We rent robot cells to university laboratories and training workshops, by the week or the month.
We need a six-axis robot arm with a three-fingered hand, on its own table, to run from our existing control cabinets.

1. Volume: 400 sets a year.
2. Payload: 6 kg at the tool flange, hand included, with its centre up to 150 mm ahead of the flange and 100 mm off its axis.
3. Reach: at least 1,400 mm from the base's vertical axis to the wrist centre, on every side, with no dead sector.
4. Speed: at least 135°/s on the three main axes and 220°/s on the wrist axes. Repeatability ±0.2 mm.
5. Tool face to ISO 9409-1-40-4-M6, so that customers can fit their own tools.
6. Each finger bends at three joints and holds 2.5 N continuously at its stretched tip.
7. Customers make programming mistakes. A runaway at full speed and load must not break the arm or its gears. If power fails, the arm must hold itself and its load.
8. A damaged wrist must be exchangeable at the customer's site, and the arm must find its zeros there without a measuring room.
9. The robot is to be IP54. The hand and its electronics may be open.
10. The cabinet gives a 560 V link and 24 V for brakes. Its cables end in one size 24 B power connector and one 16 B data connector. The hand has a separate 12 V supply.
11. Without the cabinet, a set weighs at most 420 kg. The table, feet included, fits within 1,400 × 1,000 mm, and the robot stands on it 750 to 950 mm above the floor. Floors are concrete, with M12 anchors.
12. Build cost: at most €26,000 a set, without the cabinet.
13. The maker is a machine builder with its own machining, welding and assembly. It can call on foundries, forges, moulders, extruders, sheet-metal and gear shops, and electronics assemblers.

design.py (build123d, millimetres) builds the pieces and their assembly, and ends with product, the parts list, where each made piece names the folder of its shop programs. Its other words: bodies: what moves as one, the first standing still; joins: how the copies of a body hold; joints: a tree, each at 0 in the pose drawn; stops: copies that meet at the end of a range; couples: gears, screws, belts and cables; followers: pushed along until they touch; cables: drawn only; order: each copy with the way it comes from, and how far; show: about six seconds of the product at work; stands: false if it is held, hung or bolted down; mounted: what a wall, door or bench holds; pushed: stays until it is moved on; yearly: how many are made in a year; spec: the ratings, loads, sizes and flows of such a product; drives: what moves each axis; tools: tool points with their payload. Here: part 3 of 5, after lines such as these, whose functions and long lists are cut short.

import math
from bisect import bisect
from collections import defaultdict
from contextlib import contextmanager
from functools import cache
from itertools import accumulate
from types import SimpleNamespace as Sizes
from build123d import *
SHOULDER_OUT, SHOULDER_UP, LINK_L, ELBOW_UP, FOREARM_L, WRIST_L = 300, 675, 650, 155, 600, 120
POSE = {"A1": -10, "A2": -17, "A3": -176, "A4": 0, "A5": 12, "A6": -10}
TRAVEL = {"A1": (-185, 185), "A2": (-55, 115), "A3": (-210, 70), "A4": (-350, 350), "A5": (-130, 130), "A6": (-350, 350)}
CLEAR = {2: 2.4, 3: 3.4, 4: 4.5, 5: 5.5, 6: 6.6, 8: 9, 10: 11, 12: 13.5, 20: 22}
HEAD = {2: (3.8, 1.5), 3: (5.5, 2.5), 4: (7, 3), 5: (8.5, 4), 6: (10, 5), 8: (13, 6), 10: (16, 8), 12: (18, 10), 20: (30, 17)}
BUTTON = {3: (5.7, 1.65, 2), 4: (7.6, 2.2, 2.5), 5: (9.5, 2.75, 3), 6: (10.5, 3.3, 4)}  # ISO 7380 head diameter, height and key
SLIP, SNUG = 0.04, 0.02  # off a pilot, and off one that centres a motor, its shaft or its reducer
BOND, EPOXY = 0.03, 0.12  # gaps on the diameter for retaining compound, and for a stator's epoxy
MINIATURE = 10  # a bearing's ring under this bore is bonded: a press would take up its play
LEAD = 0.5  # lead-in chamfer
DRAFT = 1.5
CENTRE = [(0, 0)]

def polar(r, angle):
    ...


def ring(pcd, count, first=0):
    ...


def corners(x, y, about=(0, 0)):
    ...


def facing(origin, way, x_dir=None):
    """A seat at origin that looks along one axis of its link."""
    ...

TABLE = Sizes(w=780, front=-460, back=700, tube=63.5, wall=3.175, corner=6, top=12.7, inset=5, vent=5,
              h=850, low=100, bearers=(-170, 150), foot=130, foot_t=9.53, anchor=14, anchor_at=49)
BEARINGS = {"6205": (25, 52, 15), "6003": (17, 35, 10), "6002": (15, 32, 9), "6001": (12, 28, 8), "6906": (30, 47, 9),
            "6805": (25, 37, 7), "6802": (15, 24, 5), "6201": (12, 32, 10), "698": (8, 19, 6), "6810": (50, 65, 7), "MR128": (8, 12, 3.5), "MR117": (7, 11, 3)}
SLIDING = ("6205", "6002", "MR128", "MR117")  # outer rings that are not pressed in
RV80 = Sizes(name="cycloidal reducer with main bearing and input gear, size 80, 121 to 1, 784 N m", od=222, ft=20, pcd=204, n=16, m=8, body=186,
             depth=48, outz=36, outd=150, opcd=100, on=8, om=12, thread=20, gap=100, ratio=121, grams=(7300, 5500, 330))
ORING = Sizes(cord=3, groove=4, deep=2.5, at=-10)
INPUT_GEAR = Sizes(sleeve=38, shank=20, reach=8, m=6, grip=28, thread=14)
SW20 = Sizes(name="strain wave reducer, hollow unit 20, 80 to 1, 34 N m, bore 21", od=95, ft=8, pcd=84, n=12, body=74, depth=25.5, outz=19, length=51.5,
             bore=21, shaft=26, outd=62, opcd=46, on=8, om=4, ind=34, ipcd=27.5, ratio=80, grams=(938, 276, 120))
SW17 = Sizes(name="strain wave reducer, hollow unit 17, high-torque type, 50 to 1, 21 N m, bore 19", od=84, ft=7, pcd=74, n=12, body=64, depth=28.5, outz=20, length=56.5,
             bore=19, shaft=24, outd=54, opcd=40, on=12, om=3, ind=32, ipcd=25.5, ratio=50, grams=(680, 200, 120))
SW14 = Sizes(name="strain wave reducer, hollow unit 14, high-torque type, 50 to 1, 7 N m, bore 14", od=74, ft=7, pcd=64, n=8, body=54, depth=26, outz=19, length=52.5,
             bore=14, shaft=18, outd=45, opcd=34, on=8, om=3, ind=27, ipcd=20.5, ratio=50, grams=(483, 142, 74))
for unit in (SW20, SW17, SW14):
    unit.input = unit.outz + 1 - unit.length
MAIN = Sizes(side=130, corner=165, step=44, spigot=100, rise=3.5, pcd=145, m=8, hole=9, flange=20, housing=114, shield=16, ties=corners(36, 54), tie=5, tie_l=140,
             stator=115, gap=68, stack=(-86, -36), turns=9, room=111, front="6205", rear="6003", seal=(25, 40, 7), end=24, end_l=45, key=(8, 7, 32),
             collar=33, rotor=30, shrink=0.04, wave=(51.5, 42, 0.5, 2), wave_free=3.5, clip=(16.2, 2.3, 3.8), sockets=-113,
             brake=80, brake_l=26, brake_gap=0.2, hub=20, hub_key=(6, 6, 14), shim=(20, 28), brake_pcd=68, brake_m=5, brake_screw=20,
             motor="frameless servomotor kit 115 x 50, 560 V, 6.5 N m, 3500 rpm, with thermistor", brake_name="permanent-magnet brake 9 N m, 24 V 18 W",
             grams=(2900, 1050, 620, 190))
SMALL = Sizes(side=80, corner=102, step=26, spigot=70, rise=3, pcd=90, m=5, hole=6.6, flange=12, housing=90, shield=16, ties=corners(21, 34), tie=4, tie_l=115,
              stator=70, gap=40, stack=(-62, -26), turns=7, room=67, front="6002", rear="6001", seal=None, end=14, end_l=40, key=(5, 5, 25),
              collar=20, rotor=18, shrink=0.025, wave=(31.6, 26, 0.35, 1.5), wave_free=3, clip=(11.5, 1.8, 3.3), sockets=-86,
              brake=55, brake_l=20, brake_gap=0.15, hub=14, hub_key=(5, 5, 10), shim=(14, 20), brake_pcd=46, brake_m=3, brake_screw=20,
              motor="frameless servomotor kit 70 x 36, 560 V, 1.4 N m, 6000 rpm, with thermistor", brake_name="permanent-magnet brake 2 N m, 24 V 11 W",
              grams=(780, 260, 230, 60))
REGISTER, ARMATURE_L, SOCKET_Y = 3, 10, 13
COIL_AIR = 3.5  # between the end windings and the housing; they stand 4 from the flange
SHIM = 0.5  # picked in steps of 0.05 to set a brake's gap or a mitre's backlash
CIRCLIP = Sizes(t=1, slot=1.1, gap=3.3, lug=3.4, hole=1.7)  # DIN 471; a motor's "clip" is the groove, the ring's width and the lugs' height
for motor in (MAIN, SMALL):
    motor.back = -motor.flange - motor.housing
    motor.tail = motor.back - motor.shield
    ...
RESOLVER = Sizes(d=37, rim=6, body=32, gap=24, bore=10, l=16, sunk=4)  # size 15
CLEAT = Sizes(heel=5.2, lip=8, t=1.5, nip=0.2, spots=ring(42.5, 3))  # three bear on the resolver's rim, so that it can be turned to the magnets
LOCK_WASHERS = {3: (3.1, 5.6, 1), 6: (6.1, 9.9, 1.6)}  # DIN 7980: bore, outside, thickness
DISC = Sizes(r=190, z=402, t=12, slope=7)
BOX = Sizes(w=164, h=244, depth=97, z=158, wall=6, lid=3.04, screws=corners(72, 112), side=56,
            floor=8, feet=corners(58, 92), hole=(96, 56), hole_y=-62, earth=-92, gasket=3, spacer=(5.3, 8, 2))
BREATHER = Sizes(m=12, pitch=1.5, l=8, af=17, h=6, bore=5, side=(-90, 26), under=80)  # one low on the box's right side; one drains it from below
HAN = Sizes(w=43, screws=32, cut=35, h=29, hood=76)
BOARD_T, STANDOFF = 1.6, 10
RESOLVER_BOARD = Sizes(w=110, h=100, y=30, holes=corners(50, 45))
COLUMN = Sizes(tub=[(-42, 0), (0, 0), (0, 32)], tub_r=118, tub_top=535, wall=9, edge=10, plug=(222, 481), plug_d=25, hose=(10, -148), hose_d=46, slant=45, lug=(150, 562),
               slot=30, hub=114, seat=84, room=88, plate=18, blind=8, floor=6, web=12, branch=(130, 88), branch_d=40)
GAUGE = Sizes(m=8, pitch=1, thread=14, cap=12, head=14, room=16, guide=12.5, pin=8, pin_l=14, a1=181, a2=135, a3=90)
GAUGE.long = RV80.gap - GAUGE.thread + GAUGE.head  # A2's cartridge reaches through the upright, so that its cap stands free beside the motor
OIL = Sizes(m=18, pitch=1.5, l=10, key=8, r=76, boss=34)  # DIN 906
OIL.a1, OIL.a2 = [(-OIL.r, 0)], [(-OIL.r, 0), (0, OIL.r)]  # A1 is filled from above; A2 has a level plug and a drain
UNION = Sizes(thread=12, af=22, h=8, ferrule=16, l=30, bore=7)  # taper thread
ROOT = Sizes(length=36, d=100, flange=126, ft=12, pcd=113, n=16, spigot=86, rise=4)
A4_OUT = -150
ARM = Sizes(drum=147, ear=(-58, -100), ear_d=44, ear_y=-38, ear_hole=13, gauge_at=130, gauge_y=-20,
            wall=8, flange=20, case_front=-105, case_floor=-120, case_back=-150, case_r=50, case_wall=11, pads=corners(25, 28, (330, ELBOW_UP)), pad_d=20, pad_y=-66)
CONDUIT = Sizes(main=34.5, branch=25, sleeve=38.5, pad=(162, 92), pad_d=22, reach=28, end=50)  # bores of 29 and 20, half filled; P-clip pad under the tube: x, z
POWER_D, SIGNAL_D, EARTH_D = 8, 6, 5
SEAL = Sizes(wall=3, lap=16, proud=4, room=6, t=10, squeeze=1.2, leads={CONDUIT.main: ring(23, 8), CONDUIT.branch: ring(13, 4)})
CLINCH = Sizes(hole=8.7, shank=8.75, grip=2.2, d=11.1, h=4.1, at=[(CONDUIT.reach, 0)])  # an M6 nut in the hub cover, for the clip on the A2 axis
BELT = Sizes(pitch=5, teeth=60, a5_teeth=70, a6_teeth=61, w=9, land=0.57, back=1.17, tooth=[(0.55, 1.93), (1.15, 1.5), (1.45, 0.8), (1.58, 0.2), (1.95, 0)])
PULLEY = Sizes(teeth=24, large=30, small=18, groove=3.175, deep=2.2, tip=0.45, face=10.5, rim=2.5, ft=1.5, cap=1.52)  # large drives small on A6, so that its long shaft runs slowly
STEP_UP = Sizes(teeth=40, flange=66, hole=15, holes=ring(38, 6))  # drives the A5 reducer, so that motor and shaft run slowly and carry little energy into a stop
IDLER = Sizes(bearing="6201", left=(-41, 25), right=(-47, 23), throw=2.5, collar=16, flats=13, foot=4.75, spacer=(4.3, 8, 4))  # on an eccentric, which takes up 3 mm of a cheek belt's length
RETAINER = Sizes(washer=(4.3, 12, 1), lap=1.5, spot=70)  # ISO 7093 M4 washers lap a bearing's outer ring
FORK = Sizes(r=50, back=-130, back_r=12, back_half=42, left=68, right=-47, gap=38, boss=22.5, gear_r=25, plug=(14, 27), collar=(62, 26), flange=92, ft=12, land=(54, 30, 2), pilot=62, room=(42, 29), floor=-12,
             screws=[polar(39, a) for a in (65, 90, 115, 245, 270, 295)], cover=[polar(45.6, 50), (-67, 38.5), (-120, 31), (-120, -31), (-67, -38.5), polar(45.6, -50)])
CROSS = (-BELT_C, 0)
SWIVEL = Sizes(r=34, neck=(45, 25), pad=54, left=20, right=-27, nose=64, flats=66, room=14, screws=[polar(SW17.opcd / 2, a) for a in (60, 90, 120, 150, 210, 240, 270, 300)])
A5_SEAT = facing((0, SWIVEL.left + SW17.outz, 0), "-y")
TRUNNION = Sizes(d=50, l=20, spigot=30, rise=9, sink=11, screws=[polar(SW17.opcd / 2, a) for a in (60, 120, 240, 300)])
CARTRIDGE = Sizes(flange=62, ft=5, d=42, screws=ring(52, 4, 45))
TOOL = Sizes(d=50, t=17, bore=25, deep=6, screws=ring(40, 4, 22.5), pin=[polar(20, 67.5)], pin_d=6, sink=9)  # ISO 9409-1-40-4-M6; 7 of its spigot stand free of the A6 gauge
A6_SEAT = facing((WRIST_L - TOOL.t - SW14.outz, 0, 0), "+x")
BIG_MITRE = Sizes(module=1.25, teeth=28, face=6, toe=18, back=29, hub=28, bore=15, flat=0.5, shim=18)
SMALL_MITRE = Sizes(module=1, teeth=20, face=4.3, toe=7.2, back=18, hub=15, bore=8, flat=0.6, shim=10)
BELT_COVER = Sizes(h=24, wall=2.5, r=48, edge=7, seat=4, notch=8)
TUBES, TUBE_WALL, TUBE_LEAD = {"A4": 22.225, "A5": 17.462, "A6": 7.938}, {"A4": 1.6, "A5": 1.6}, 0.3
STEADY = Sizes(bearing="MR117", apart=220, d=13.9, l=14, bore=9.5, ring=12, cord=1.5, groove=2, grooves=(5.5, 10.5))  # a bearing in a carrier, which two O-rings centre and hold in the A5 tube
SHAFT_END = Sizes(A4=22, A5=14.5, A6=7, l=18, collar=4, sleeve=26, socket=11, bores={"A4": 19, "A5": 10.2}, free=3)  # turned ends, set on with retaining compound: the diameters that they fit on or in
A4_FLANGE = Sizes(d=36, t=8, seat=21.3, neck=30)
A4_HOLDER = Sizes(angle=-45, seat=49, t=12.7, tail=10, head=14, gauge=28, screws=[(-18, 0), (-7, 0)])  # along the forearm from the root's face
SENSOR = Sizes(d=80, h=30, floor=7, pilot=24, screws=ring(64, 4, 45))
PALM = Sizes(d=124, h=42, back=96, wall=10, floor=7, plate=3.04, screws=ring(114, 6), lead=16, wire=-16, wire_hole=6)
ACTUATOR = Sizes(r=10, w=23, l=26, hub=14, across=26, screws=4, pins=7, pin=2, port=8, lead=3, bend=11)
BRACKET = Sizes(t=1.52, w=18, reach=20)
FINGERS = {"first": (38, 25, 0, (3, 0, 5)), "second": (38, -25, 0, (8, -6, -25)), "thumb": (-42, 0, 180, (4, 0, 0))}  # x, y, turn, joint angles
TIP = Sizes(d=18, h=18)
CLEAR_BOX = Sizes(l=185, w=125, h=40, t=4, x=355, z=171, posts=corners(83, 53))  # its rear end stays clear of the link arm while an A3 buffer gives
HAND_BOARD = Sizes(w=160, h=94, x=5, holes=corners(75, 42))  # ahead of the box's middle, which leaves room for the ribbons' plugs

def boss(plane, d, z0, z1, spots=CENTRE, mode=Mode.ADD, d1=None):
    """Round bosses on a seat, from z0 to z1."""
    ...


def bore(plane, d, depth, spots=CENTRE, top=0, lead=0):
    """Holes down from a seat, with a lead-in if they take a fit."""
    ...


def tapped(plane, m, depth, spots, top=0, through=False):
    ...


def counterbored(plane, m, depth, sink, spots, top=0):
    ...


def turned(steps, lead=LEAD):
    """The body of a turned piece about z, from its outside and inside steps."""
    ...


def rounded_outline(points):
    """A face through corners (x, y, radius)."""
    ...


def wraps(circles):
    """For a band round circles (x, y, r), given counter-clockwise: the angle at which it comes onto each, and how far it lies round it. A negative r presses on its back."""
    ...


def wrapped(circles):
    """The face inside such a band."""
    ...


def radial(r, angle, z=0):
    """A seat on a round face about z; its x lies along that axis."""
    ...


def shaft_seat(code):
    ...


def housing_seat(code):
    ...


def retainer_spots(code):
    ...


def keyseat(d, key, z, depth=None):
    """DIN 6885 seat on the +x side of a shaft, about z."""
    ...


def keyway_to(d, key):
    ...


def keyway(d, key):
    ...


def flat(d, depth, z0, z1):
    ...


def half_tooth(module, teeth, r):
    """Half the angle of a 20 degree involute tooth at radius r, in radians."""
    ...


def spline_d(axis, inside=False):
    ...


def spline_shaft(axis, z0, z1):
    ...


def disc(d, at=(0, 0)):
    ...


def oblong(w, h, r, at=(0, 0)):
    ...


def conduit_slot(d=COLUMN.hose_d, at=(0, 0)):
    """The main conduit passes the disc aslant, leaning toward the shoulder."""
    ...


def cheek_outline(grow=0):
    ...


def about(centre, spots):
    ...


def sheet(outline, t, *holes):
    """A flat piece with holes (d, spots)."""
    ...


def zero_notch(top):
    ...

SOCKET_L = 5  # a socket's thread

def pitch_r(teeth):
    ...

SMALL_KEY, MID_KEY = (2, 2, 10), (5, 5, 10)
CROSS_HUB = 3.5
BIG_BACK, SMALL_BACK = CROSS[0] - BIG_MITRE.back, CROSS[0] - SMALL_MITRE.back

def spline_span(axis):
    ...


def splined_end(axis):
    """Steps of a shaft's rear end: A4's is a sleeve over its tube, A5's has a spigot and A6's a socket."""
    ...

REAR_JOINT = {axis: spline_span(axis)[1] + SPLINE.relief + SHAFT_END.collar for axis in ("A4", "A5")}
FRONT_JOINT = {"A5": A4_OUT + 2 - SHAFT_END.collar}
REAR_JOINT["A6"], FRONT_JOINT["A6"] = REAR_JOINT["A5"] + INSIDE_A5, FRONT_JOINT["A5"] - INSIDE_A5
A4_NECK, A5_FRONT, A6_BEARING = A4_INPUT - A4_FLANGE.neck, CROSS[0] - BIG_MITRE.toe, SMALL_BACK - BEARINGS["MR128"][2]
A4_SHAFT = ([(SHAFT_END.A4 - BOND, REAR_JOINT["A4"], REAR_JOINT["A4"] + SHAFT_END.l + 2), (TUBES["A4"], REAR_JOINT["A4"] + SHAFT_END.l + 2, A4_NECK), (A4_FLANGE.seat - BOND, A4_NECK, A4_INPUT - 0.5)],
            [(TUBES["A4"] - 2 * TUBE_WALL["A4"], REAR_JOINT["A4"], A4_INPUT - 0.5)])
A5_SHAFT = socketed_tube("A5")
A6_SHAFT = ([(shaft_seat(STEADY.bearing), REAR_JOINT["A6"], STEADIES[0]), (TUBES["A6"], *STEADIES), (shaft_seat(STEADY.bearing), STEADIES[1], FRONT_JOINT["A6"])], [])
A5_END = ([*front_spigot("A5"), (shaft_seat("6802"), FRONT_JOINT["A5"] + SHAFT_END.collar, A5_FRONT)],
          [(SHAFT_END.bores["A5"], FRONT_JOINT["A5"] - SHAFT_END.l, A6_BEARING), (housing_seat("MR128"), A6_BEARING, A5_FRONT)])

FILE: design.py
A6_END = ([(SHAFT_END.socket, FRONT_JOINT["A6"] - SHAFT_END.l, FRONT_JOINT["A6"] + SHAFT_END.collar), (spline_d("A6"), FRONT_JOINT["A6"] + SHAFT_END.collar, A6_BEARING),
           (shaft_seat("MR128"), A6_BEARING, CROSS[0] - SMALL_MITRE.toe)], [])
STEADY_STEPS = ([(STEADY.d, 0, STEADY.l)], [(housing_seat(STEADY.bearing), 0, BEARINGS[STEADY.bearing][2]), (STEADY.bore, BEARINGS[STEADY.bearing][2], STEADY.l)])


def spline_piece(axis):
    with BuildPart() as end:
        turned(splined_end(axis))
        spline_shaft(axis, *spline_span(axis))
        if axis == "A6":
            bore(Plane.XY, SHAFT_END.A6, SHAFT_END.l, top=REAR_JOINT[axis] + SHAFT_END.l, lead=TUBE_LEAD)
    return end.part


def make_a4_spline():
    return spline_piece("A4")


def make_a5_spline():
    return spline_piece("A5")


def make_a6_spline():
    return spline_piece("A6")


def make_a4_shaft():
    with BuildPart() as shaft:
        turned(A4_SHAFT, TUBE_LEAD)
    return shaft.part


def make_a5_shaft():
    with BuildPart() as shaft:
        turned(A5_SHAFT, TUBE_LEAD)
    return shaft.part


def make_a5_shaft_end():
    with BuildPart() as shaft:
        turned(A5_END)
        flat(BIG_MITRE.bore, BIG_MITRE.flat, BIG_BACK, CROSS[0])
    return shaft.part


def make_a6_shaft():
    with BuildPart() as shaft:
        turned(A6_SHAFT, TUBE_LEAD)
    return shaft.part


def make_a6_shaft_end():
    with BuildPart() as shaft:
        turned(A6_END)
        flat(SMALL_MITRE.bore, SMALL_MITRE.flat, SMALL_BACK, CROSS[0])
        bore(facing((0, 0, FRONT_JOINT["A6"] - SHAFT_END.l), "-z"), SHAFT_END.A6, SHAFT_END.l, lead=TUBE_LEAD)
    return shaft.part


def make_steady_carrier():
    with BuildPart() as carrier:
        turned(STEADY_STEPS)
        for z in STEADY.grooves:
            extrude(Plane.XY.offset(z) * Face(Wire.make_circle(STEADY.d), [Wire.make_circle(STEADY.ring / 2)]), STEADY.groove / 2, both=True, mode=Mode.SUBTRACT)
    return carrier.part


A4_FLANGE_STEPS = ([(A4_FLANGE.d + 3, -A4_FLANGE.t, 2)], [(A4_FLANGE.seat, -A4_FLANGE.t, 0), (SW20.ind, 0, 2)])


def make_a4_flange():
    with BuildPart() as flange:
        turned(A4_FLANGE_STEPS)
        bore(Plane.XY, CLEAR[3], A4_FLANGE.t, ring(SW20.ipcd, 6))
    return flange.part


# ======================================================================== wrist
ROOT_STEPS = ([(ROOT.spigot - SLIP, -ROOT.length - ROOT.rise, -ROOT.length), (ROOT.flange, -ROOT.length, ROOT.ft - ROOT.length), (ROOT.d, ROOT.ft - ROOT.length, 0)],
              [(SW20.body, -ROOT.length - ROOT.rise, 0)])
ROOT_FLAT = radial(A4_HOLDER.seat, A4_HOLDER.angle)


def make_wrist_root():
    with BuildPart() as root:
        turned(ROOT_STEPS)
        bore(Plane.XY, CLEAR[6], ROOT.ft, ring(ROOT.pcd, ROOT.n, 180 / ROOT.n), top=ROOT.ft - ROOT.length)
        tapped(Plane.XY, 3, 10, ring(SW20.pcd, SW20.n))
        with Locations(ROOT_FLAT):
            Box(ROOT.length - ROOT.ft, ROOT.d, 2, align=(Align.MAX, Align.CENTER, Align.MIN), mode=Mode.SUBTRACT)
        tapped(ROOT_FLAT, 4, 13, A4_HOLDER.screws, through=True)
    return root.part


NECK_L, NECK_HUB, NECK_SINK = FORK.back - A4_OUT, BIG_BACK - A4_OUT, 8
NECK_STEPS = ([(SW20.shaft + 5 - SLIP, -0.8, 0), (FORK.flange, 0, NECK_L), (FORK.pilot - SLIP, NECK_L, NECK_L + 3), (31, NECK_L + 3, NECK_HUB - 0.5)],
              [(SW20.shaft + 1, -0.8, 2), (housing_seat("6802"), 2, 7), (21, 7, NECK_HUB - 5), (housing_seat("6802"), NECK_HUB - 5, NECK_HUB - 0.5)])
NOTCH_A4 = radial(FORK.flange / 2, A4_HOLDER.angle, A4_HOLDER.gauge - SW20.outz)


def make_wrist_neck():
    with BuildPart() as neck:
        turned(NECK_STEPS)
        counterbored(Plane.XY, 4, NECK_L + 3, NECK_SINK, ring(SW20.opcd, SW20.on), top=NECK_L + 3)
        tapped(Plane.XY, 5, NECK_L, FORK.screws, top=NECK_L, through=True)
        bore(NOTCH_A4, GAUGE.pin, GAUGE.pin_l - 1)
    return neck.part


CARTRIDGE_END = BIG_MITRE.back - FORK.left
CARTRIDGE_STEPS = ([(CARTRIDGE.d - SLIP, CARTRIDGE_END + 0.5, 0), (CARTRIDGE.flange, 0, CARTRIDGE.ft)],
                   [(housing_seat("6802"), CARTRIDGE_END + 0.5, CARTRIDGE_END + 5), (21, CARTRIDGE_END + 5, 0), (housing_seat("6802"), 0, CARTRIDGE.ft)])


def make_a5_cartridge():
    with BuildPart() as cartridge:
        turned(CARTRIDGE_STEPS)
        bore(Plane.XY, CLEAR[4], CARTRIDGE.ft, CARTRIDGE.screws, top=CARTRIDGE.ft)
    return cartridge.part


LEFT_BELT = A5_SEAT.origin.Y - SW17.input + 1  # where the teeth begin
LEFT_PULLEY = LEFT_BELT - FORK.left
A5_CROSS = ([(shaft_seat("6802"), BIG_MITRE.toe - FORK.left, CARTRIDGE_END + 5), (17.5, CARTRIDGE_END + 5, 0), (shaft_seat("6802"), 0, LEFT_PULLEY),
             (SMALL.end - BOND, LEFT_PULLEY, LEFT_PULLEY + PULLEY.face + PULLEY.ft)], [])
A5_CROSS_KEY = LEFT_PULLEY + 6


def make_a5_cross_shaft():
    with BuildPart() as shaft:
        turned(A5_CROSS)
        flat(BIG_MITRE.bore, BIG_MITRE.flat, -100, CARTRIDGE_END)
        keyseat(SMALL.end, MID_KEY, A5_CROSS_KEY)
    return shaft.part


TRUNNION_STEPS = ([(TRUNNION.spigot - SLIP / 2, 0.5 - TRUNNION.rise, 0), (shaft_seat("6810"), 0, TRUNNION.l)],
                  [(housing_seat("698"), 0.5 - TRUNNION.rise, 6 - TRUNNION.rise), (16, 6 - TRUNNION.rise, TRUNNION.l - 6), (housing_seat("698"), TRUNNION.l - 6, TRUNNION.l)])


def make_a6_cartridge():
    """Carries a cross shaft; the one on the swivel is also its trunnion."""
    with BuildPart() as cartridge:
        turned(TRUNNION_STEPS)
        counterbored(Plane.XY, 3, TRUNNION.l, TRUNNION.sink, SWIVEL.screws, top=TRUNNION.l)
    return cartridge.part


RIGHT_PULLEY = TRUNNION.l + CROSS_HUB
CAP_THREAD = 8
A6_CROSS = ([(shaft_seat("698"), SMALL_MITRE.toe + SWIVEL.right, 6 - TRUNNION.rise), (10.5, 6 - TRUNNION.rise, TRUNNION.l - 6),
             (shaft_seat("698"), TRUNNION.l - 6, RIGHT_PULLEY + PULLEY.face - 0.3)], [])
A6_CROSS_KEY = RIGHT_PULLEY + 4


def make_a6_cross_shaft():
    with BuildPart() as shaft:
        turned(A6_CROSS)
        flat(SMALL_MITRE.bore, SMALL_MITRE.flat, -100, -TRUNNION.rise)
        keyseat(SMALL_MITRE.bore, SMALL_KEY, A6_CROSS_KEY)
        tapped(Plane.XY, 3, CAP_THREAD, CENTRE, top=A6_CROSS[0][-1][2])
    return shaft.part


A6_INPUT = A6_SEAT.origin.X + SW14.input
PINION_SHAFT = ([(SMALL_MITRE.bore, SMALL_MITRE.toe, SMALL_MITRE.back), (12, SMALL_MITRE.back, A6_INPUT - 4), (SW14.ind, A6_INPUT - 4, A6_INPUT), (SW14.bore - SLIP / 2, A6_INPUT, A6_INPUT + 4)], [])


def make_a6_pinion_shaft():
    with BuildPart() as shaft:
        turned(PINION_SHAFT)
        flat(SMALL_MITRE.bore, SMALL_MITRE.flat, 0, SMALL_MITRE.back)
        bore(Plane.XY, CLEAR[3], 4, ring(SW14.ipcd, 6), top=A6_INPUT)
    return shaft.part


TOOL_STEPS = ([(SW14.shaft + 5 - SLIP, -0.8, 0), (TOOL.d - SLIP / 2, 0, TOOL.t)], [(SW14.shaft + 1, -0.8, TOOL.t - TOOL.deep), (TOOL.bore, TOOL.t - TOOL.deep, TOOL.t)])


def make_tool_flange():
    with BuildPart() as flange:
        turned(TOOL_STEPS)
        counterbored(Plane.XY, 3, TOOL.t, TOOL.sink, ring(SW14.opcd, SW14.on), top=TOOL.t)
        tapped(Plane.XY, 6, TOOL.t, TOOL.screws, top=TOOL.t, through=True)
        bore(Plane.XY, TOOL.pin_d, TOOL.deep, TOOL.pin, top=TOOL.t)
        extrude(zero_notch(TOOL.d / 2), TOOL.t, (0, 0, 1), mode=Mode.SUBTRACT)
    return flange.part


def screw_notches(grow):
    """Each screw of the belt cover sits in a notch of its rim."""
    r, ways = BELT_COVER.notch / 2 + grow, [Vector(x if x > 0 else -abs(y) * (x < -100), y).normalized() * 12 for x, y in FORK.cover]
    return [wrapped([(x, y, r), (x + out.X, y + out.Y, r + 3)]) for (x, y), out in zip(FORK.cover, ways)]


def cover_shell(inset):
    """The belt cover's outside, or with inset its inside. The notches meet the walls in rounds, which a knock does not crack."""
    floor = Plane.XY.offset(0 if inset else BELT_COVER.seat)
    with BuildPart() as shell:
        extrude(cheek_outline(-1 - inset), BELT_COVER.h - inset, (0, 0, 1), taper=2)
        fillet(shell.edges().group_by(Axis.Z)[-1], BELT_COVER.edge - inset)
        rim = shell.part.split(floor, Keep.BOTTOM)
        split(bisect_by=floor)
        for notch in screw_notches(inset):
            extrude(floor * notch, BELT_COVER.h, (0, 0, 1), taper=-DRAFT, mode=Mode.SUBTRACT)
            fillet(shell.edges(Select.NEW).filter_by(lambda edge: edge.bounding_box().max.Z > BELT_COVER.seat + 1), BELT_COVER.wall / 2 if inset else BELT_COVER.wall)
        if not inset:
            add(rim)
    return shell.part


def cover_hollow():
    with BuildPart() as hollow:
        add(cover_shell(BELT_COVER.wall))
        boss(Plane.XY, CLEAR[3], 0, BELT_COVER.seat, FORK.cover)
    return hollow.part


def make_belt_cover():
    with BuildPart() as cover:
        add(cover_shell(0))
        add(cover_hollow(), mode=Mode.SUBTRACT)
    return cover.part


# ======================================================================== hand
PALM_STEPS = ([(PALM.back, 0, 14), (PALM.d, 14, PALM.h)], [(SENSOR.pilot, 0, PALM.floor), (PALM.back - 14, PALM.floor, 20), (PALM.d - 2 * PALM.wall, 20, PALM.h)])
PALM_LEAD = facing((0, -PALM.d / 2, 30), "-y")


def make_palm():
    with BuildPart() as palm:
        turned(PALM_STEPS)
        bore(Plane.XY, CLEAR[5], PALM.floor, SENSOR.screws, top=PALM.floor)
        tapped(Plane.XY, 4, 10, PALM.screws, top=PALM.h)
        bore(PALM_LEAD, PALM.lead, PALM.wall + 2)
    return palm.part


def finger_spots(x, y):
    return [(fx + x * math.cos(math.radians(turn)), fy + y) for fx, fy, turn, _ in FINGERS.values()]


def make_palm_plate():
    return sheet(disc(PALM.d), PALM.plate, (CLEAR[4], PALM.screws), (CLEAR[3], finger_spots(0, 0)), (PALM.wire_hole, finger_spots(PALM.wire, 0)),
                 (ACTUATOR.pin + 0.4, finger_spots(0, ACTUATOR.pins) + finger_spots(0, -ACTUATOR.pins)))


HUB_SCREWS = [(ACTUATOR.screws, 0), (-ACTUATOR.screws, 0)]


def make_finger_bracket():
    """A U that is screwed to an actuator's two hubs and carries the next actuator on its web."""
    half, t = ACTUATOR.across / 2, BRACKET.t
    with BuildPart() as bracket:
        with BuildSketch(Plane.YZ) as u:
            add(rounded_outline([(half + t, -BRACKET.w / 2, 0), (half + t, BRACKET.reach + t, 2 * t), (-half - t, BRACKET.reach + t, 2 * t), (-half - t, -BRACKET.w / 2, 0),
                                 (-half, -BRACKET.w / 2, 0), (-half, BRACKET.reach, t), (half, BRACKET.reach, t), (half, -BRACKET.w / 2, 0)]))
        extrude(amount=BRACKET.w / 2, both=True)
        fillet(bracket.edges().filter_by(Axis.Y).group_by(Axis.Z)[0], BRACKET.w / 2 - 1)
        boss(Plane.XZ, CLEAR[2], -half - t, half + t, HUB_SCREWS, Mode.SUBTRACT)
        bore(Plane.XY, CLEAR[3], t, top=BRACKET.reach + t)
        bore(Plane.XY, ACTUATOR.pin + 0.2, t, [(0, ACTUATOR.pins), (0, -ACTUATOR.pins)], top=BRACKET.reach + t)
    return bracket.part


# The clear box lies on the arm's pads, z outward
BOX_PADS = [(x - CLEAR_BOX.x, z - CLEAR_BOX.z) for x, z in ARM.pads]
BOX_STANDOFFS = about((HAND_BOARD.x, 0), HAND_BOARD.holes)
LEAD_HOLE = (CLEAR_BOX.l / 2 - 28, 4)
RIBBON = Sizes(slot=82, t=18, lead=16, up=6)


def make_clear_back():
    return sheet(oblong(CLEAR_BOX.l, CLEAR_BOX.w, 1), CLEAR_BOX.t, (CLEAR[6], BOX_PADS), (CLEAR[4], CLEAR_BOX.posts), (CLEAR[3], BOX_STANDOFFS))


def make_clear_lid():
    return sheet(oblong(CLEAR_BOX.l, CLEAR_BOX.w, 1), CLEAR_BOX.t, (CLEAR[4], CLEAR_BOX.posts))


def make_clear_side():
    return sheet(Face.make_rect(CLEAR_BOX.l - 2, CLEAR_BOX.h), CLEAR_BOX.t, (RIBBON.lead, [LEAD_HOLE]))


def make_clear_end():
    with BuildPart() as end:
        extrude(Face.make_rect(CLEAR_BOX.w - 2 * CLEAR_BOX.t, CLEAR_BOX.h), CLEAR_BOX.t)
        extrude(oblong(RIBBON.slot, RIBBON.t, 4, (0, RIBBON.up)), CLEAR_BOX.t, (0, 0, 1), mode=Mode.SUBTRACT)
    return end.part


def make_resolver_board():
    return sheet(Face.make_rect(RESOLVER_BOARD.w, RESOLVER_BOARD.h), BOARD_T, (3.2, RESOLVER_BOARD.holes))


def make_hand_board():
    return sheet(Face.make_rect(HAND_BOARD.w, HAND_BOARD.h), BOARD_T, (3.2, HAND_BOARD.holes))


# ======================================================================== bought pieces
def hexagon(af):
    return Face(Wire.make_polygon(ring(af / math.cos(math.pi / 6), 6)))


def plain(outside, inside=(), lead=LEAD):
    with BuildPart() as piece:
        turned((list(outside), list(inside)), lead)
    return piece.part

def socket_screw(m, length):
    d, key = HEAD[m]
    with BuildPart() as screw:
        turned(([(m, -length, 0), (d, 0, m)], []))
        extrude(Plane.XY.offset(m) * hexagon(key), -0.55 * m, mode=Mode.SUBTRACT)
    return screw.part


def button_screw(m, length):
    d, h, key = BUTTON[m]
    with BuildPart() as screw:
        with BuildSketch(Plane.XZ):
            with BuildLine():
                Polyline((0.2 * d, h), (0, h), (0, -length), (m / 2, -length), (m / 2, 0), (d / 2, 0), (d / 2, 0.15 * h))
                RadiusArc((d / 2, 0.15 * h), (0.2 * d, h), -0.55 * d)
            make_face()
        revolve(axis=Axis.Z)
        extrude(Plane.XY.offset(h) * hexagon(key), -0.6 * h, mode=Mode.SUBTRACT)
    return screw.part


def hexagon_piece(af, h, m, stud=0):
    """A nut or a standoff; with a stud, tapped only that deep."""
    with BuildPart() as piece:
        extrude(hexagon(af), h)
        bore(Plane.XY, m, stud or h, top=h)
        if stud:
            boss(Plane.XY, m, -stud, 0)
    return piece.part


def washer(bore_d, d, t):
    return sheet(disc(d), t, (bore_d, CENTRE))


def dowel(d, length):
    return plain([(d, 0, length)])


def diamond_pin(d, length):
    """A dowel whose upper half bears along x only."""
    with BuildPart() as pin:
        turned(([(d - BOND, 0, length)], []))
        with BuildSketch(Plane.XY.offset(length / 2)):
            Circle(d)
            Polygon((0.7 * d, 0), (0, 0.42 * d), (-0.7 * d, 0), (0, -0.42 * d), align=None, mode=Mode.SUBTRACT)
        extrude(amount=length, mode=Mode.SUBTRACT)
    return pin.part


def clinch_nut():
    return plain([(CLINCH.d, -CLINCH.h, 0), (CLINCH.shank, 0, CLINCH.grip)], [(6, -CLINCH.h, CLINCH.grip)])


def parallel_key(w, h, length):
    with BuildPart() as key:
        with BuildSketch():
            SlotOverall(length, w)
        extrude(amount=h)
    return key.part


def bearing_ring(code, outer):
    d, od, w = BEARINGS[code]
    split_d, race = (round(d + share * (od - d), 1) + 0.4 * outer for share in (0.32, 0.6))
    land = w / 3 - 0.05 * outer
    track = [(split_d, 0, land), (race, land, w - land), (split_d, w - land, w)] if code in (MAIN.front, SMALL.front) else [(split_d, 0, w)]
    return plain([(od, 0, w)], track) if outer else plain(track, [(d, 0, w)], 0)


def whole_bearing(code):
    d, od, w = BEARINGS[code]
    return plain([(od, 0, w)], [(d, 0, w)])


def o_ring_bore(rv):
    return round(rv.body - 2 * ORING.deep)


def o_ring(bore_d, cord):
    with BuildPart() as seal:
        Torus((bore_d + cord) / 2, cord / 2)
    return seal.part


def wave_washer(od, bore_d, t, high):
    """Three waves, at its working height."""
    wave = (high - t) / 2
    rim = lambda d: Edge.make_spline([(*polar(d / 2, a), wave + polar(wave, 3 * a)[0]) for a in range(0, 360, 10)], periodic=True)
    with BuildPart() as spring:
        extrude(Face.make_surface_from_curves(rim(bore_d), rim(od)), t, (0, 0, 1))
    return spring.part


def case_screws(rv):
    return ring(rv.pcd, rv.n, 180 / rv.n)


def cycloid_case(rv):
    floor, top = 10 - rv.depth, rv.outz - 6
    with BuildPart() as case:
        turned(([(rv.body - SNUG, -rv.depth, ORING.at - ORING.groove / 2), (o_ring_bore(rv), ORING.at - ORING.groove / 2, ORING.at + ORING.groove / 2),
                 (rv.body - SNUG, ORING.at + ORING.groove / 2, 0), (rv.od, 0, rv.ft), (rv.body, rv.ft, top)],
                [(INPUT_GEAR.shank + 2, -rv.depth, floor), (rv.outd + 0.2, floor, top)]))
        bore(Plane.XY, CLEAR[rv.m], rv.ft, case_screws(rv), top=rv.ft)
    return case.part


def cycloid_output(rv):
    with BuildPart() as output:
        turned(([(rv.outd - SLIP, 10.2 - rv.depth, rv.outz)], []))
        bore(Plane.XY, INPUT_GEAR.shank + 2, rv.depth, top=INPUT_GEAR.reach + 2)
        bore(Plane.XY, rv.om, rv.thread, ring(rv.opcd, rv.on), top=rv.outz)
        if rv is RV80:
            bore(Plane.XY, OIL.m, rv.outz, top=rv.outz)
    return output.part


def input_gear(rv):
    """About the motor's flange; its teeth lie inside the reducer."""
    top = MAIN.end_l
    with BuildPart() as gear:
        turned(([(INPUT_GEAR.sleeve, MAIN.rise + 0.5, top + 3), (INPUT_GEAR.shank, top + 3, rv.gap + INPUT_GEAR.reach)], []))
        boss(Plane.XY, MAIN.end, 0, top, mode=Mode.SUBTRACT)
        counterbored(Plane.XY, INPUT_GEAR.m, rv.gap, rv.gap + INPUT_GEAR.reach - top - INPUT_GEAR.grip, CENTRE, top=rv.gap + INPUT_GEAR.reach)
        Box(keyway_to(MAIN.end, MAIN.key), MAIN.key[0], top, align=(Align.MIN, Align.CENTER, Align.MIN), mode=Mode.SUBTRACT)
    return gear.part


WAVE_THREAD = 5.5  # in an input end


def wave_housing(sw):
    with BuildPart() as case:
        turned(([(sw.body - SLIP / 2, -sw.depth, 0), (sw.od, 0, sw.ft), (sw.body - SLIP / 2, sw.ft, sw.outz - 1)], [(sw.shaft + 0.2, -sw.depth, 2), (sw.outd + 0.2, 2, sw.outz - 1)]))
        bore(Plane.XY, 3.5, sw.ft, ring(sw.pcd, sw.n), top=sw.ft)
    return case.part


def wave_output(sw):
    with BuildPart() as output:
        turned(([(sw.outd, 2.2, sw.outz)], [(sw.shaft + 0.9, 2.2, sw.outz - 1), (sw.shaft + 5, sw.outz - 1, sw.outz)]))
        bore(Plane.XY, sw.om, 1.5 * sw.om + 1, ring(sw.opcd, sw.on), top=sw.outz)
    return output.part


def wave_input(sw):
    with BuildPart() as shaft:
        turned(([(sw.ind - SLIP / 2, sw.input, -sw.depth - 0.2), (sw.shaft, -sw.depth - 0.2, sw.outz + 1)], [(sw.bore, sw.input, sw.outz + 1)]))
        boss(Plane.XY, 3, sw.input, sw.input + WAVE_THREAD, ring(sw.ipcd, 6), Mode.SUBTRACT)
    return shaft.part


def stator(motor):
    (z0, z1), coil, eye = motor.stack, motor.room - 2 * COIL_AIR, motor.gap + 6
    return plain([(coil, z0 - motor.turns, z0), (motor.stator - EPOXY, z0, z1), (coil, z1, z1 + motor.turns)], [(eye, z0 - motor.turns, z0), (motor.gap, z0, z1), (eye, z1, z1 + motor.turns)])


def rotor(motor):
    return plain([(motor.gap - 1.4, *motor.stack)], [(motor.rotor, *motor.stack)])


BRAKE_THREAD = 10


def brake_yoke(motor):
    with BuildPart() as yoke:
        turned(([(motor.brake, 0, motor.brake_l)], [(BEARINGS[motor.rear][1] - 5, 0, motor.brake_l)]))
        boss(Plane.XY, motor.brake_m, 0, BRAKE_THREAD, motor.brake_spots, Mode.SUBTRACT)
    return yoke.part


def brake_armature(motor):
    with BuildPart() as armature:
        turned(([(motor.brake - 2, 0, 4), (motor.hub + 12, 4, ARMATURE_L)], [(motor.hub, 0, ARMATURE_L)]))
        keyway(motor.hub, motor.hub_key)
    return armature.part


def resolver_stator():
    with BuildPart() as winding:
        turned(([(RESOLVER.body, 0, RESOLVER.l - RESOLVER.rim), (RESOLVER.d - SLIP, RESOLVER.l - RESOLVER.rim, RESOLVER.l)], [(RESOLVER.gap, 0, RESOLVER.l)]), 0.2)
    return winding.part


def resolver_cleat():
    """Its lip lies on z = 0; its heel stops short of the shield, so that the screw's pull goes into the rim."""
    heel = CLEAT.nip + RESOLVER.sunk - RESOLVER.rim
    with BuildPart() as cleat:
        turned(([(CLEAT.heel, heel, 0), (CLEAT.lip, 0, CLEAT.t)], [(3.2, heel, CLEAT.t)]), 0.1)
    return cleat.part


def circlip(groove, width, lug):
    r, across = groove / 2, (CIRCLIP.gap + CIRCLIP.lug) / 2
    with BuildPart() as clip:
        with BuildSketch():
            with Locations((0, 0.2 * width)):
                Circle(r + 0.8 * width)
            Rectangle(CIRCLIP.gap + 2 * CIRCLIP.lug, groove, align=(Align.CENTER, Align.MAX))
            Circle(r + lug, mode=Mode.INTERSECT)
            Circle(r, mode=Mode.SUBTRACT)
            Rectangle(CIRCLIP.gap, groove, align=(Align.CENTER, Align.MAX), mode=Mode.SUBTRACT)
            with Locations(*[(side * across, -math.sqrt((r + lug - CIRCLIP.hole) ** 2 - across ** 2)) for side in (1, -1)]):
                Circle(CIRCLIP.hole / 2, mode=Mode.SUBTRACT)
        extrude(amount=CIRCLIP.t)
    return clip.part


def resolver_rotor():
    return plain([(RESOLVER.gap - 0.6, 0, RESOLVER.l)], [(RESOLVER.bore, 0, RESOLVER.l)])


def shaft_seal():
    d, od, w = MAIN.seal
    r, big = d / 2, od / 2
    with BuildPart() as seal:
        with BuildSketch(Plane.XZ):
            Polygon((r + 1.5, 0), (big, 0), (big, w), (big - 2, w), (big - 2, 2), (r + 2.2, 2), (r + 2.6, w - 0.5), (r + 1.6, w - 0.5), (r, w - 2), (r + 1.4, 2), align=None)
        revolve(axis=Axis.Z)
    return seal.part


def motor_socket(kind):
    with BuildPart() as socket:
        turned(([(kind.thread, -SOCKET_L, 0), (kind.d, 0, kind.h)], []))
        extrude(hexagon(kind.af), kind.collar)
        flat(kind.d, 1.5, kind.collar, kind.h)
    return socket.part


def motor_plug(kind):
    """Angled; its lead leaves along +x."""
    with BuildPart() as plug:
        turned(([(kind.plug, kind.collar + 1, kind.h + 2), (kind.d + 2, kind.h + 2, kind.axis + kind.d / 2 + 2)], []))
        boss(facing((0, 0, kind.axis), "+x"), kind.d - 2, 0, kind.reach)
        add(motor_socket(kind), mode=Mode.SUBTRACT)
    return plug.part


def mitre_gear(g):
    """Straight teeth, the cone's apex at the origin, a gap on +x."""
    m, cone = g.module, g.module * g.teeth / math.sqrt(2)
    on_cone = lambda along, up: ((along + up) / math.sqrt(2), (along - up) / math.sqrt(2))
    toe, rim, virtual = cone - g.face, on_cone(cone, -2.2 * m), g.teeth * math.sqrt(2)
    flank = []
    for up in (-1.25, -0.8, -0.3, 0.2, 0.7, 1.2):
        r, z = on_cone(cone, up * m)
        turn = math.sqrt(2) * (math.pi / virtual - half_tooth(m, virtual, cone + up * m)) + 0.04 * m / r
        flank.append(Vector(r * math.cos(turn), r * math.sin(turn), z))
    rays = [Vector(p.X, -p.Y, p.Z) for p in flank[::-1]] + flank
    gap = Solid.make_loft([Wire.make_polygon([p * (k * cone * math.sqrt(2) / (p.X + p.Z)) for p in rays]) for k in (0.55, 1.1)], ruled=True)
    with BuildPart() as gear:
        with BuildSketch(Plane.XZ):
            Polygon((0, g.toe), (toe * math.sqrt(2) - g.toe, g.toe), on_cone(toe, m * toe / cone), on_cone(cone, m), rim, (g.hub / 2, rim[1]),
                    (g.hub / 2, g.back - SHIM), (0, g.back - SHIM), align=None)
        revolve(axis=Axis.Z)
        with PolarLocations(0, g.teeth):
            add(gap, mode=Mode.SUBTRACT)
        with BuildSketch() as hole:
            Circle((g.bore + SLIP) / 2)
            split(bisect_by=Plane.YZ.offset((g.bore + SLIP) / 2 - g.flat), keep=Keep.BOTTOM)
        extrude(hole.sketch, g.back, mode=Mode.SUBTRACT)
    return gear.part


def belt_runs(wheels):
    """For each wheel: the angle at which the belt comes on, its length on the wheel, and its span to the next."""
    return [(come, a[2] * math.radians(wrap), math.sqrt(math.dist(a[:2], b[:2]) ** 2 - (a[2] - b[2]) ** 2)) for a, b, (come, wrap) in zip(wheels, wheels[1:] + wheels[:1], wraps(wheels))]


def belt_drive(driver, driven, teeth, groove=0, idler=None):
    """The driver lies at CROSS with a groove at that angle, the driven pulley at the origin. An idler is turned on its screw until the belt is taut."""
    wheels, turn = [(*CROSS, pitch_r(driver)), (0, 0, pitch_r(driven))], 0
    if idler:
        pressed = lambda angle: [*wheels, (*about(idler, [polar(IDLER.throw, angle)])[0], -BEARINGS[IDLER.bearing][1] / 2 - BELT.back)]
        turn = min(range(-90, 91), key=lambda angle: abs(sum(lap + span for _, lap, span in belt_runs(pressed(angle))) - teeth * BELT.pitch))
        wheels = pressed(turn)
    (come, lap, span), (meets, *_), *_ = belt_runs(wheels)
    first = math.radians(groove - come) * pitch_r(driver) % BELT.pitch
    return Sizes(wheels=wheels, teeth=teeth, idler=idler, turn=turn, first=first, groove=(meets + math.degrees((first - lap - span) / pitch_r(driven))) % (360 / driven))


MESH = 45  # a mitre gear turned by this has a tooth where its mate has a gap
BELTS = {"Timing belt": belt_drive(PULLEY.teeth, PULLEY.teeth, BELT.teeth), "A5 belt": belt_drive(STEP_UP.teeth, PULLEY.teeth, BELT.a5_teeth, MESH, IDLER.left),
         "A6 belt": belt_drive(PULLEY.large, PULLEY.small, BELT.a6_teeth, MESH, IDLER.right)}


def timing_belt(drive):
    runs = belt_runs(drive.wheels)
    starts = [0, *accumulate(lap + span for _, lap, span in runs)]

    def along(s, out):
        k = bisect(starts, s % starts[-1]) - 1
        (x, y, r), (come, lap, _), s = drive.wheels[k], runs[k], s % starts[-1] - starts[k]
        angle = come + math.degrees(min(s, lap) / r)
        return Vector(x, y) + Vector(*polar(r + out, angle)) + Vector(*polar(max(s - lap, 0), angle + 90))

    tooth = [(-u, depth) for u, depth in BELT.tooth[::-1]] + BELT.tooth
    inside = Wire.make_polygon([along(drive.first + k * BELT.pitch + u, 0.03 - BELT.land - depth) for k in range(drive.teeth) for u, depth in tooth])
    with BuildPart() as belt:
        extrude(Face(wrapped([(x, y, r + BELT.back) for x, y, r in drive.wheels]).outer_wire(), [inside]), BELT.w / 2, both=True)
    return belt.part


def buffer(stop):
    """Bonded on a steel plate with a stud, and struck on its end."""
    return plain([(stop.m, -stop.stud, 0), (stop.d, 0, stop.h)])


def gauge_cartridge(head):
    with BuildPart() as cartridge:
        turned(([(GAUGE.m, 1 - GAUGE.thread, 0), (GAUGE.cap, 0, head)], []))
        extrude(Plane.XY.offset(head) * hexagon(5), -4, mode=Mode.SUBTRACT)
    return cartridge.part


def screw_plug(size):
    with BuildPart() as plug:
        turned(([(size.m, -size.l, 0)], []))
        extrude(hexagon(size.key), -size.l / 2, mode=Mode.SUBTRACT)
    return plug.part


def hose_union():
    """Crimped on the hose; its thread is in up to z = 0."""
    with BuildPart() as union:
        turned(([(OIL.m, -OIL.l, UNION.thread - OIL.l), (UNION.ferrule, UNION.thread - OIL.l, UNION.l)], []))
        extrude(Plane.XY.offset(UNION.thread - OIL.l) * hexagon(UNION.af), UNION.h)
        boss(Plane.XY, UNION.bore, -OIL.l, UNION.l, mode=Mode.SUBTRACT)
    return union.part


def breather():
    with BuildPart() as plug:
        turned(([(BREATHER.m, -BREATHER.l, 0), (BREATHER.af - 1, 0, BREATHER.h)], []))
        extrude(hexagon(BREATHER.af), BREATHER.h / 2)
        bore(Plane.XY, BREATHER.bore, BREATHER.l)
    return plug.part


GRIP_FIT = 0.2  # rubber is pressed this far into its hole


def rubber_bush(hole, length, *openings, squeeze=GRIP_FIT):
    """Lines a hole, its collar on z = 0; the openings grip the cables."""
    with BuildPart() as bush:
        extrude(Face(hole.outer_wire().offset_2d(squeeze)), length, (0, 0, -1))
        extrude(Face(hole.outer_wire().offset_2d(1.5)), 1.5, (0, 0, 1))
        for opening in openings:
            extrude(Plane.XY.offset(2) * opening, length + 2, (0, 0, -1), mode=Mode.SUBTRACT)
    return bush.part


CONDUIT_X = 22  # each side of the connector box's middle
BUSHES = {"Conduit bush": (conduit_slot(), DISC.t), "Branch bush": (disc(COLUMN.branch_d), DISC.t), "Entry frame": (oblong(*BOX.hole, 12), BOX.floor),
          "Ribbon grommet": (oblong(RIBBON.slot, RIBBON.t, 4), CLEAR_BOX.t, oblong(RIBBON.slot - 6, RIBBON.t - 4, 3)),
          "Lead grommet": (disc(RIBBON.lead), CLEAR_BOX.t, disc(RIBBON.lead - 5)), "Wire grommet": (disc(PALM.wire_hole), 3, disc(3))}


def conduit_bush():
    with BuildPart() as bush:
        add(rubber_bush(*BUSHES["Conduit bush"]))
        boss(Plane(Pos(0, 0, -DISC.t / 2) * Rot(0, COLUMN.slant, 0)), CONDUIT.main, -COLUMN.hose_d, COLUMN.hose_d, mode=Mode.SUBTRACT)
    return bush.part


SEAL_TOP = SEAL.proud + SEAL.room + SEAL.t


def seal_cap(conduit, low=0, at=(0, 0)):
    """Takes a conduit from below, up to a shoulder; the leads fan out over it and pass the cap singly."""
    leads = about(at, SEAL.leads[conduit])
    boss(Plane.XY, conduit + 2 * SEAL.wall, low, SEAL_TOP, [at])
    boss(Plane.XY, conduit, -SEAL.lap, SEAL.proud, [at], Mode.SUBTRACT)
    boss(Plane.XY, conduit - SEAL.wall, SEAL.proud, SEAL.proud + SEAL.room, [at], Mode.SUBTRACT)
    for d, spots in ((POWER_D, leads[::2]), (SIGNAL_D, leads[1::2])):
        bore(Plane.XY, d, SEAL.t, spots, SEAL_TOP)


def branch_bush():
    with BuildPart() as bush:
        add(rubber_bush(*BUSHES["Branch bush"], squeeze=SEAL.squeeze))
        seal_cap(CONDUIT.branch)
    return bush.part


def entry_frame():
    with BuildPart() as frame:
        add(rubber_bush(*BUSHES["Entry frame"], squeeze=SEAL.squeeze))
        seal_cap(CONDUIT.main, at=(CONDUIT_X, 0))
        seal_cap(CONDUIT.branch, at=(-CONDUIT_X, 0))
        bore(Plane.XY, EARTH_D, SEAL.t, [(CONDUIT_X, 0)], SEAL_TOP)
    return frame.part


def conduit_seal():
    with BuildPart() as seal:
        seal_cap(CONDUIT.main, SEAL.proud - SEAL.lap)
    return seal.part


def hole_plug():
    with BuildPart() as plug:
        boss(Plane.XY, COLUMN.plug_d + 11, 0, 8)
        fillet(plug.edges().sort_by(Axis.Z)[-1], 6)
        boss(Plane.XY, COLUMN.plug_d + 2 * GRIP_FIT, -COLUMN.wall, 0)
    return plug.part


CLIP_T, BUNDLE = 2, Sizes(w=44, h=28, reach=24)


def cable_clip(w, h, reach):
    """The cables run along y, beside the screw toward -x."""
    r = h / 2
    loop = lambda grow: Plane.XZ * (wrapped([(-reach, r + CLIP_T, r + grow), (h - w - reach, r + CLIP_T, r + grow)]) if w > h else disc(2 * (r + grow), (-reach, r + CLIP_T)))
    with BuildPart() as clip:
        extrude(loop(CLIP_T), 7.5, both=True)
        extrude(oblong(reach + 8, 15, 2, (4 - reach / 2, 0)), CLIP_T, (0, 0, 1))
        extrude(loop(0), 8, both=True, mode=Mode.SUBTRACT)
        bore(Plane.XY, 6.4, CLIP_T, top=CLIP_T)
    return clip.part


def han_housing(han):
    """Bulkhead housing with its insert and two locking levers, centred on the cut-out."""
    with BuildPart() as housing:
        extrude(oblong(han.flange, HAN.w, 3), 4, (0, 0, 1))
        extrude(oblong(han.hood, HAN.w, 5), HAN.h, (0, 0, 1))
        extrude(oblong(han.cut - 6, HAN.cut - 2, 4), 10, (0, 0, -1))
        bore(Plane.XY, CLEAR[4], 4, corners(han.screws / 2, HAN.screws / 2), top=4)
        for x in (0.3 * han.hood, -0.3 * han.hood):
            for side in (1, -1):
                extrude(facing((x, side * HAN.w / 2, HAN.h - 2), "+y") * wrapped([(0, 11, 7), (0, -11, 7)]), 2.5, (0, side, 0))
    return housing.part


HOOD_GLAND = Sizes(z=HAN.h + HAN.hood - 24, d=30, l=22)


def han_hood(han):
    """Side entry: the gland looks along -x."""
    with BuildPart() as hood:
        extrude(Plane.XY.offset(HAN.h) * oblong(han.hood, HAN.w, 5), HAN.hood, (0, 0, 1))
        fillet(hood.edges().group_by(Axis.Z)[-1], 4)
        gland = facing((-han.hood / 2, 0, HOOD_GLAND.z), "-x")
        extrude(gland * hexagon(HOOD_GLAND.d), 7, (-1, 0, 0))
        boss(gland, HOOD_GLAND.d - 2, 7, HOOD_GLAND.l, d1=HOOD_GLAND.d - 8)
    return hood.part


TERMINAL = Sizes(m=6, hole=6.4, d=13, t=1, barrel=6.4, neck=10, reach=24)
LINK_LUG = Sizes(m=6, hole=6.5, d=11, t=1, barrel=5.6, neck=10, reach=16)  # DIN 46234 6-6
MOTOR_LUG = Sizes(m=3, hole=3.2, d=5.5, t=0.8, barrel=3, neck=5, reach=11)


def ring_terminal(lug):
    with BuildPart() as terminal:
        extrude(wrapped([(0, 0, lug.d / 2), (lug.neck + 2, 0, lug.barrel / 2)]), lug.t, (0, 0, 1))
        boss(facing((0, 0, lug.barrel / 2 + 0.3), "+x"), lug.barrel, lug.neck, lug.reach)
        bore(Plane.XY, lug.hole, lug.t, top=lug.t)
    return terminal.part


def force_sensor():
    with BuildPart() as sensor:
        turned(([(TOOL.bore - SLIP, 1 - TOOL.deep, 0), (SENSOR.d, 0, SENSOR.h - 9), (SENSOR.d - 4, SENSOR.h - 9, SENSOR.h - 7), (SENSOR.d, SENSOR.h - 7, SENSOR.h),
                 (SENSOR.pilot - SLIP, SENSOR.h, SENSOR.h + 3)], []))
        counterbored(Plane.XY, 6, SENSOR.h, SENSOR.h - SENSOR.floor, TOOL.screws, top=SENSOR.h)
        bore(Plane.XY, 5, 11, SENSOR.screws, top=SENSOR.h)
        boss(Plane.XY, TOOL.pin_d + SLIP, 0, 7, TOOL.pin, Mode.SUBTRACT)
    return sensor.part


JOINT_AXIS = Plane((0, 0, ACTUATOR.l), x_dir=(1, 0, 0), z_dir=(0, -1, 0))


def actuator_case():
    """Stands on z = 0; its output turns about y."""
    r = ACTUATOR.r
    with BuildPart() as case:
        extrude(Plane.XZ * wrapped([(0, ACTUATOR.l, r), (1 - r, 1, 1), (r - 1, 1, 1)]), ACTUATOR.w / 2, both=True)
        boss(JOINT_AXIS, 6.1, -r - 5, r + 5, mode=Mode.SUBTRACT)
        boss(Plane.XY, 3, 0, 6, mode=Mode.SUBTRACT)
        boss(Plane.XY, ACTUATOR.pin, -1.5, 0, [(0, ACTUATOR.pins), (0, -ACTUATOR.pins)])
        for side in (1, -1):
            boss(JOINT_AXIS, ACTUATOR.hub + 0.2, *sorted((side * (ACTUATOR.across / 2 - 4.6), side * ACTUATOR.w)), mode=Mode.SUBTRACT)
    return case.part


def actuator_output():
    half = ACTUATOR.across / 2
    with BuildPart() as output:
        boss(JOINT_AXIS, 6, -half, half)
        for ends in ((half - 4.5, half), (-half, 4.5 - half)):
            boss(JOINT_AXIS, ACTUATOR.hub, *ends)
            boss(JOINT_AXIS, 2, *ends, HUB_SCREWS, Mode.SUBTRACT)
    return output.part


def finger_tip():
    with BuildPart() as tip:
        boss(Plane.XY, TIP.d, 0, TIP.h)
        fillet(tip.edges().sort_by(Axis.Z)[-1], TIP.d / 2 - 1)
        boss(Plane.XY, 3, 0, 6, mode=Mode.SUBTRACT)
    return tip.part


# ======================================================================== where each piece goes, in the order of assembly
ON = {"base": Pos(0, 0, TABLE.h) * Rot(0, 0, 90)}
ON["column"] = ON["base"] * Rot(0, 0, POSE["A1"])
ON["link"] = ON["column"] * Pos(SHOULDER_OUT, 0, SHOULDER_UP) * Rot(0, POSE["A2"], 0)
ON["arm"] = ON["link"] * Pos(0, 0, LINK_L) * Rot(0, POSE["A3"], 0)
AT_WRIST = ON["arm"] * Pos(FOREARM_L, 0, ELBOW_UP)
ON["fork"] = AT_WRIST * Rot(POSE["A4"], 0, 0)
ON["swivel"] = ON["fork"] * Rot(0, POSE["A5"], 0)
ON["flange"] = ON["swivel"] * Pos(WRIST_L, 0, 0) * Rot(0, 90, 0) * Rot(0, 0, POSE["A6"])
FLIP = Rot(180, 0, 0)

PLACES, BODIES, JOINS, STEPS = defaultdict(list), defaultdict(list), [], [[]]
JOINTS, COUPLES, DRIVES, SCREWS, MOTORS, WIRES = [], [], [], {}, {}, []


def on(body, seat=Plane.XY, spot=(0, 0)):
    return ON[body] * seat.location * Pos(*spot)


def point(place, *local):
    return [round(v, 3) + 0.0 for v in (place * Pos(*local)).position]


def heading(place, way=(0, 0, 1)):
    return [round(v, 6) + 0.0 for v in (place * Pos(*way)).position - place.position]


def copy(piece, body, place, *joins):
    """One more copy of a piece; joins are (other copy, how)."""
    PLACES[piece].append(place)
    name = f"{piece}-{len(PLACES[piece])}"
    BODIES[body].append(name)
    JOINS.extend([name, other, how] for other, how in joins)
    return name


def put(names, seat, travel):
    """A step: the copies come in along the seat's z, from behind it if travel is negative."""
    STEPS[-1].append({"put": names, **({"from": heading(seat, (0, 0, math.copysign(1, travel))), "travel": abs(travel)} if travel else {})})
    return names


def fit(piece, body, seat, travel=0, z=0, joins=(), **onto):
    """One copy in a step of its own; onto names the copy that it is pressed or glued to."""
    return put([copy(piece, body, seat * Pos(0, 0, z), *joins, *[(other, how) for how, other in onto.items()])], seat, travel)[0]


def fit_all(piece, body, seat, spots, travel, z=0, joins=()):
    return put([copy(piece, body, seat * Pos(*spot, z), *joins) for spot in spots], seat, travel)


def screw(m, length, body, seat, spots, z=0, button=False):
    piece = f"{'Button screw' if button else 'Screw'} M{m}x{length}"
    SCREWS[piece] = f"{'ISO7380' if button else 'ISO4762'} M{m}x{length}"
    return fit_all(piece, body, seat, spots, length + 2, z)


def screw_from_beside(m, length, body, seat, spots, z):
    """Screws of a ring that something overhangs: each is brought in from the side."""
    for spot in spots:
        screw(m, length, body, seat, [spot], z)
        STEPS[-1][-1]["path"] = [heading(seat, (0, 0, length + 2)), heading(seat, (*spot, 0))]


@contextmanager
def aside(name, seat=None, travel=0, path=None):
    """What is built on the bench first, and then put in as one."""
    STEPS.append([])
    yield
    steps = STEPS.pop()
    STEPS[-1].append({"group": name, "steps": steps})
    put(["@" + name], seat, travel)
    if path:
        STEPS[-1][-1]["path"] = path


def bearing(code, seat, z, travel, shaft_body, housing_body, shaft=None, housing=None):
    place = seat * Pos(0, 0, z)
    return put([copy(f"Bearing {code} inner", shaft_body, place, *([(shaft, "press" if BEARINGS[code][0] > MINIATURE else "glue")] if shaft else [])),
                copy(f"Bearing {code} outer", housing_body, place, *([(housing, "glue" if code in SLIDING else "press")] if housing else []))], seat, travel)


def retain(code, body, seat):
    fit_all("Large washer M4", body, seat, retainer_spots(code), 10)
    screw(4, 8, body, seat, retainer_spots(code), RETAINER.washer[2], button=True)


def key(size, body, seat, shaft, d, z):
    w, h, length = size
    return fit(f"Key {w}x{h}x{length}", body, seat * facing((d / 2 - 0.6 * h, 0, z), "+x", (0, 0, 1)).location, 12, press=shaft)


def hinge(name, parent, body, seat, way=1, travel=None):
    JOINTS.append({"name": name, "type": "hinge", "on": parent, "moves": body, "at": point(seat, 0, 0, 0), "axis": heading(seat, (0, 0, way)), **({"range": list(travel)} if travel else {})})


def axis(name, parent, body, seat, way=1):
    hinge(name, parent, body, seat, way, [end - POSE[name] for end in TRAVEL[name]])


def spinner(body, parent, seat, drive, between, way=1, **how):
    """A shaft that turns all round, and what turns it."""
    hinge(body, parent, body, seat, way)
    COUPLES.append({"follows": body, "drive": drive, "between": between, **how})


def wire(d, finish, *points):
    """A cable through (body, place, x, y, z); a further three numbers give its direction there."""
    WIRES.append({"d": d, "finish": finish, "through": [[body, point(place, *p[:3]), *([heading(place, Vector(p[3:]).normalized())] if p[3:] else [])] for body, place, *p in points]})


def earth_point(piece, lug, length, body, seat):
    """A cable lug under a lock washer and a screw of its own."""
    fit(piece, body, seat, 10)
    fit(f"Lock washer M{lug.m}", body, seat, 10, lug.t)
    screw(lug.m, length, body, seat, CENTRE, lug.t + LOCK_WASHERS[lug.m][2])
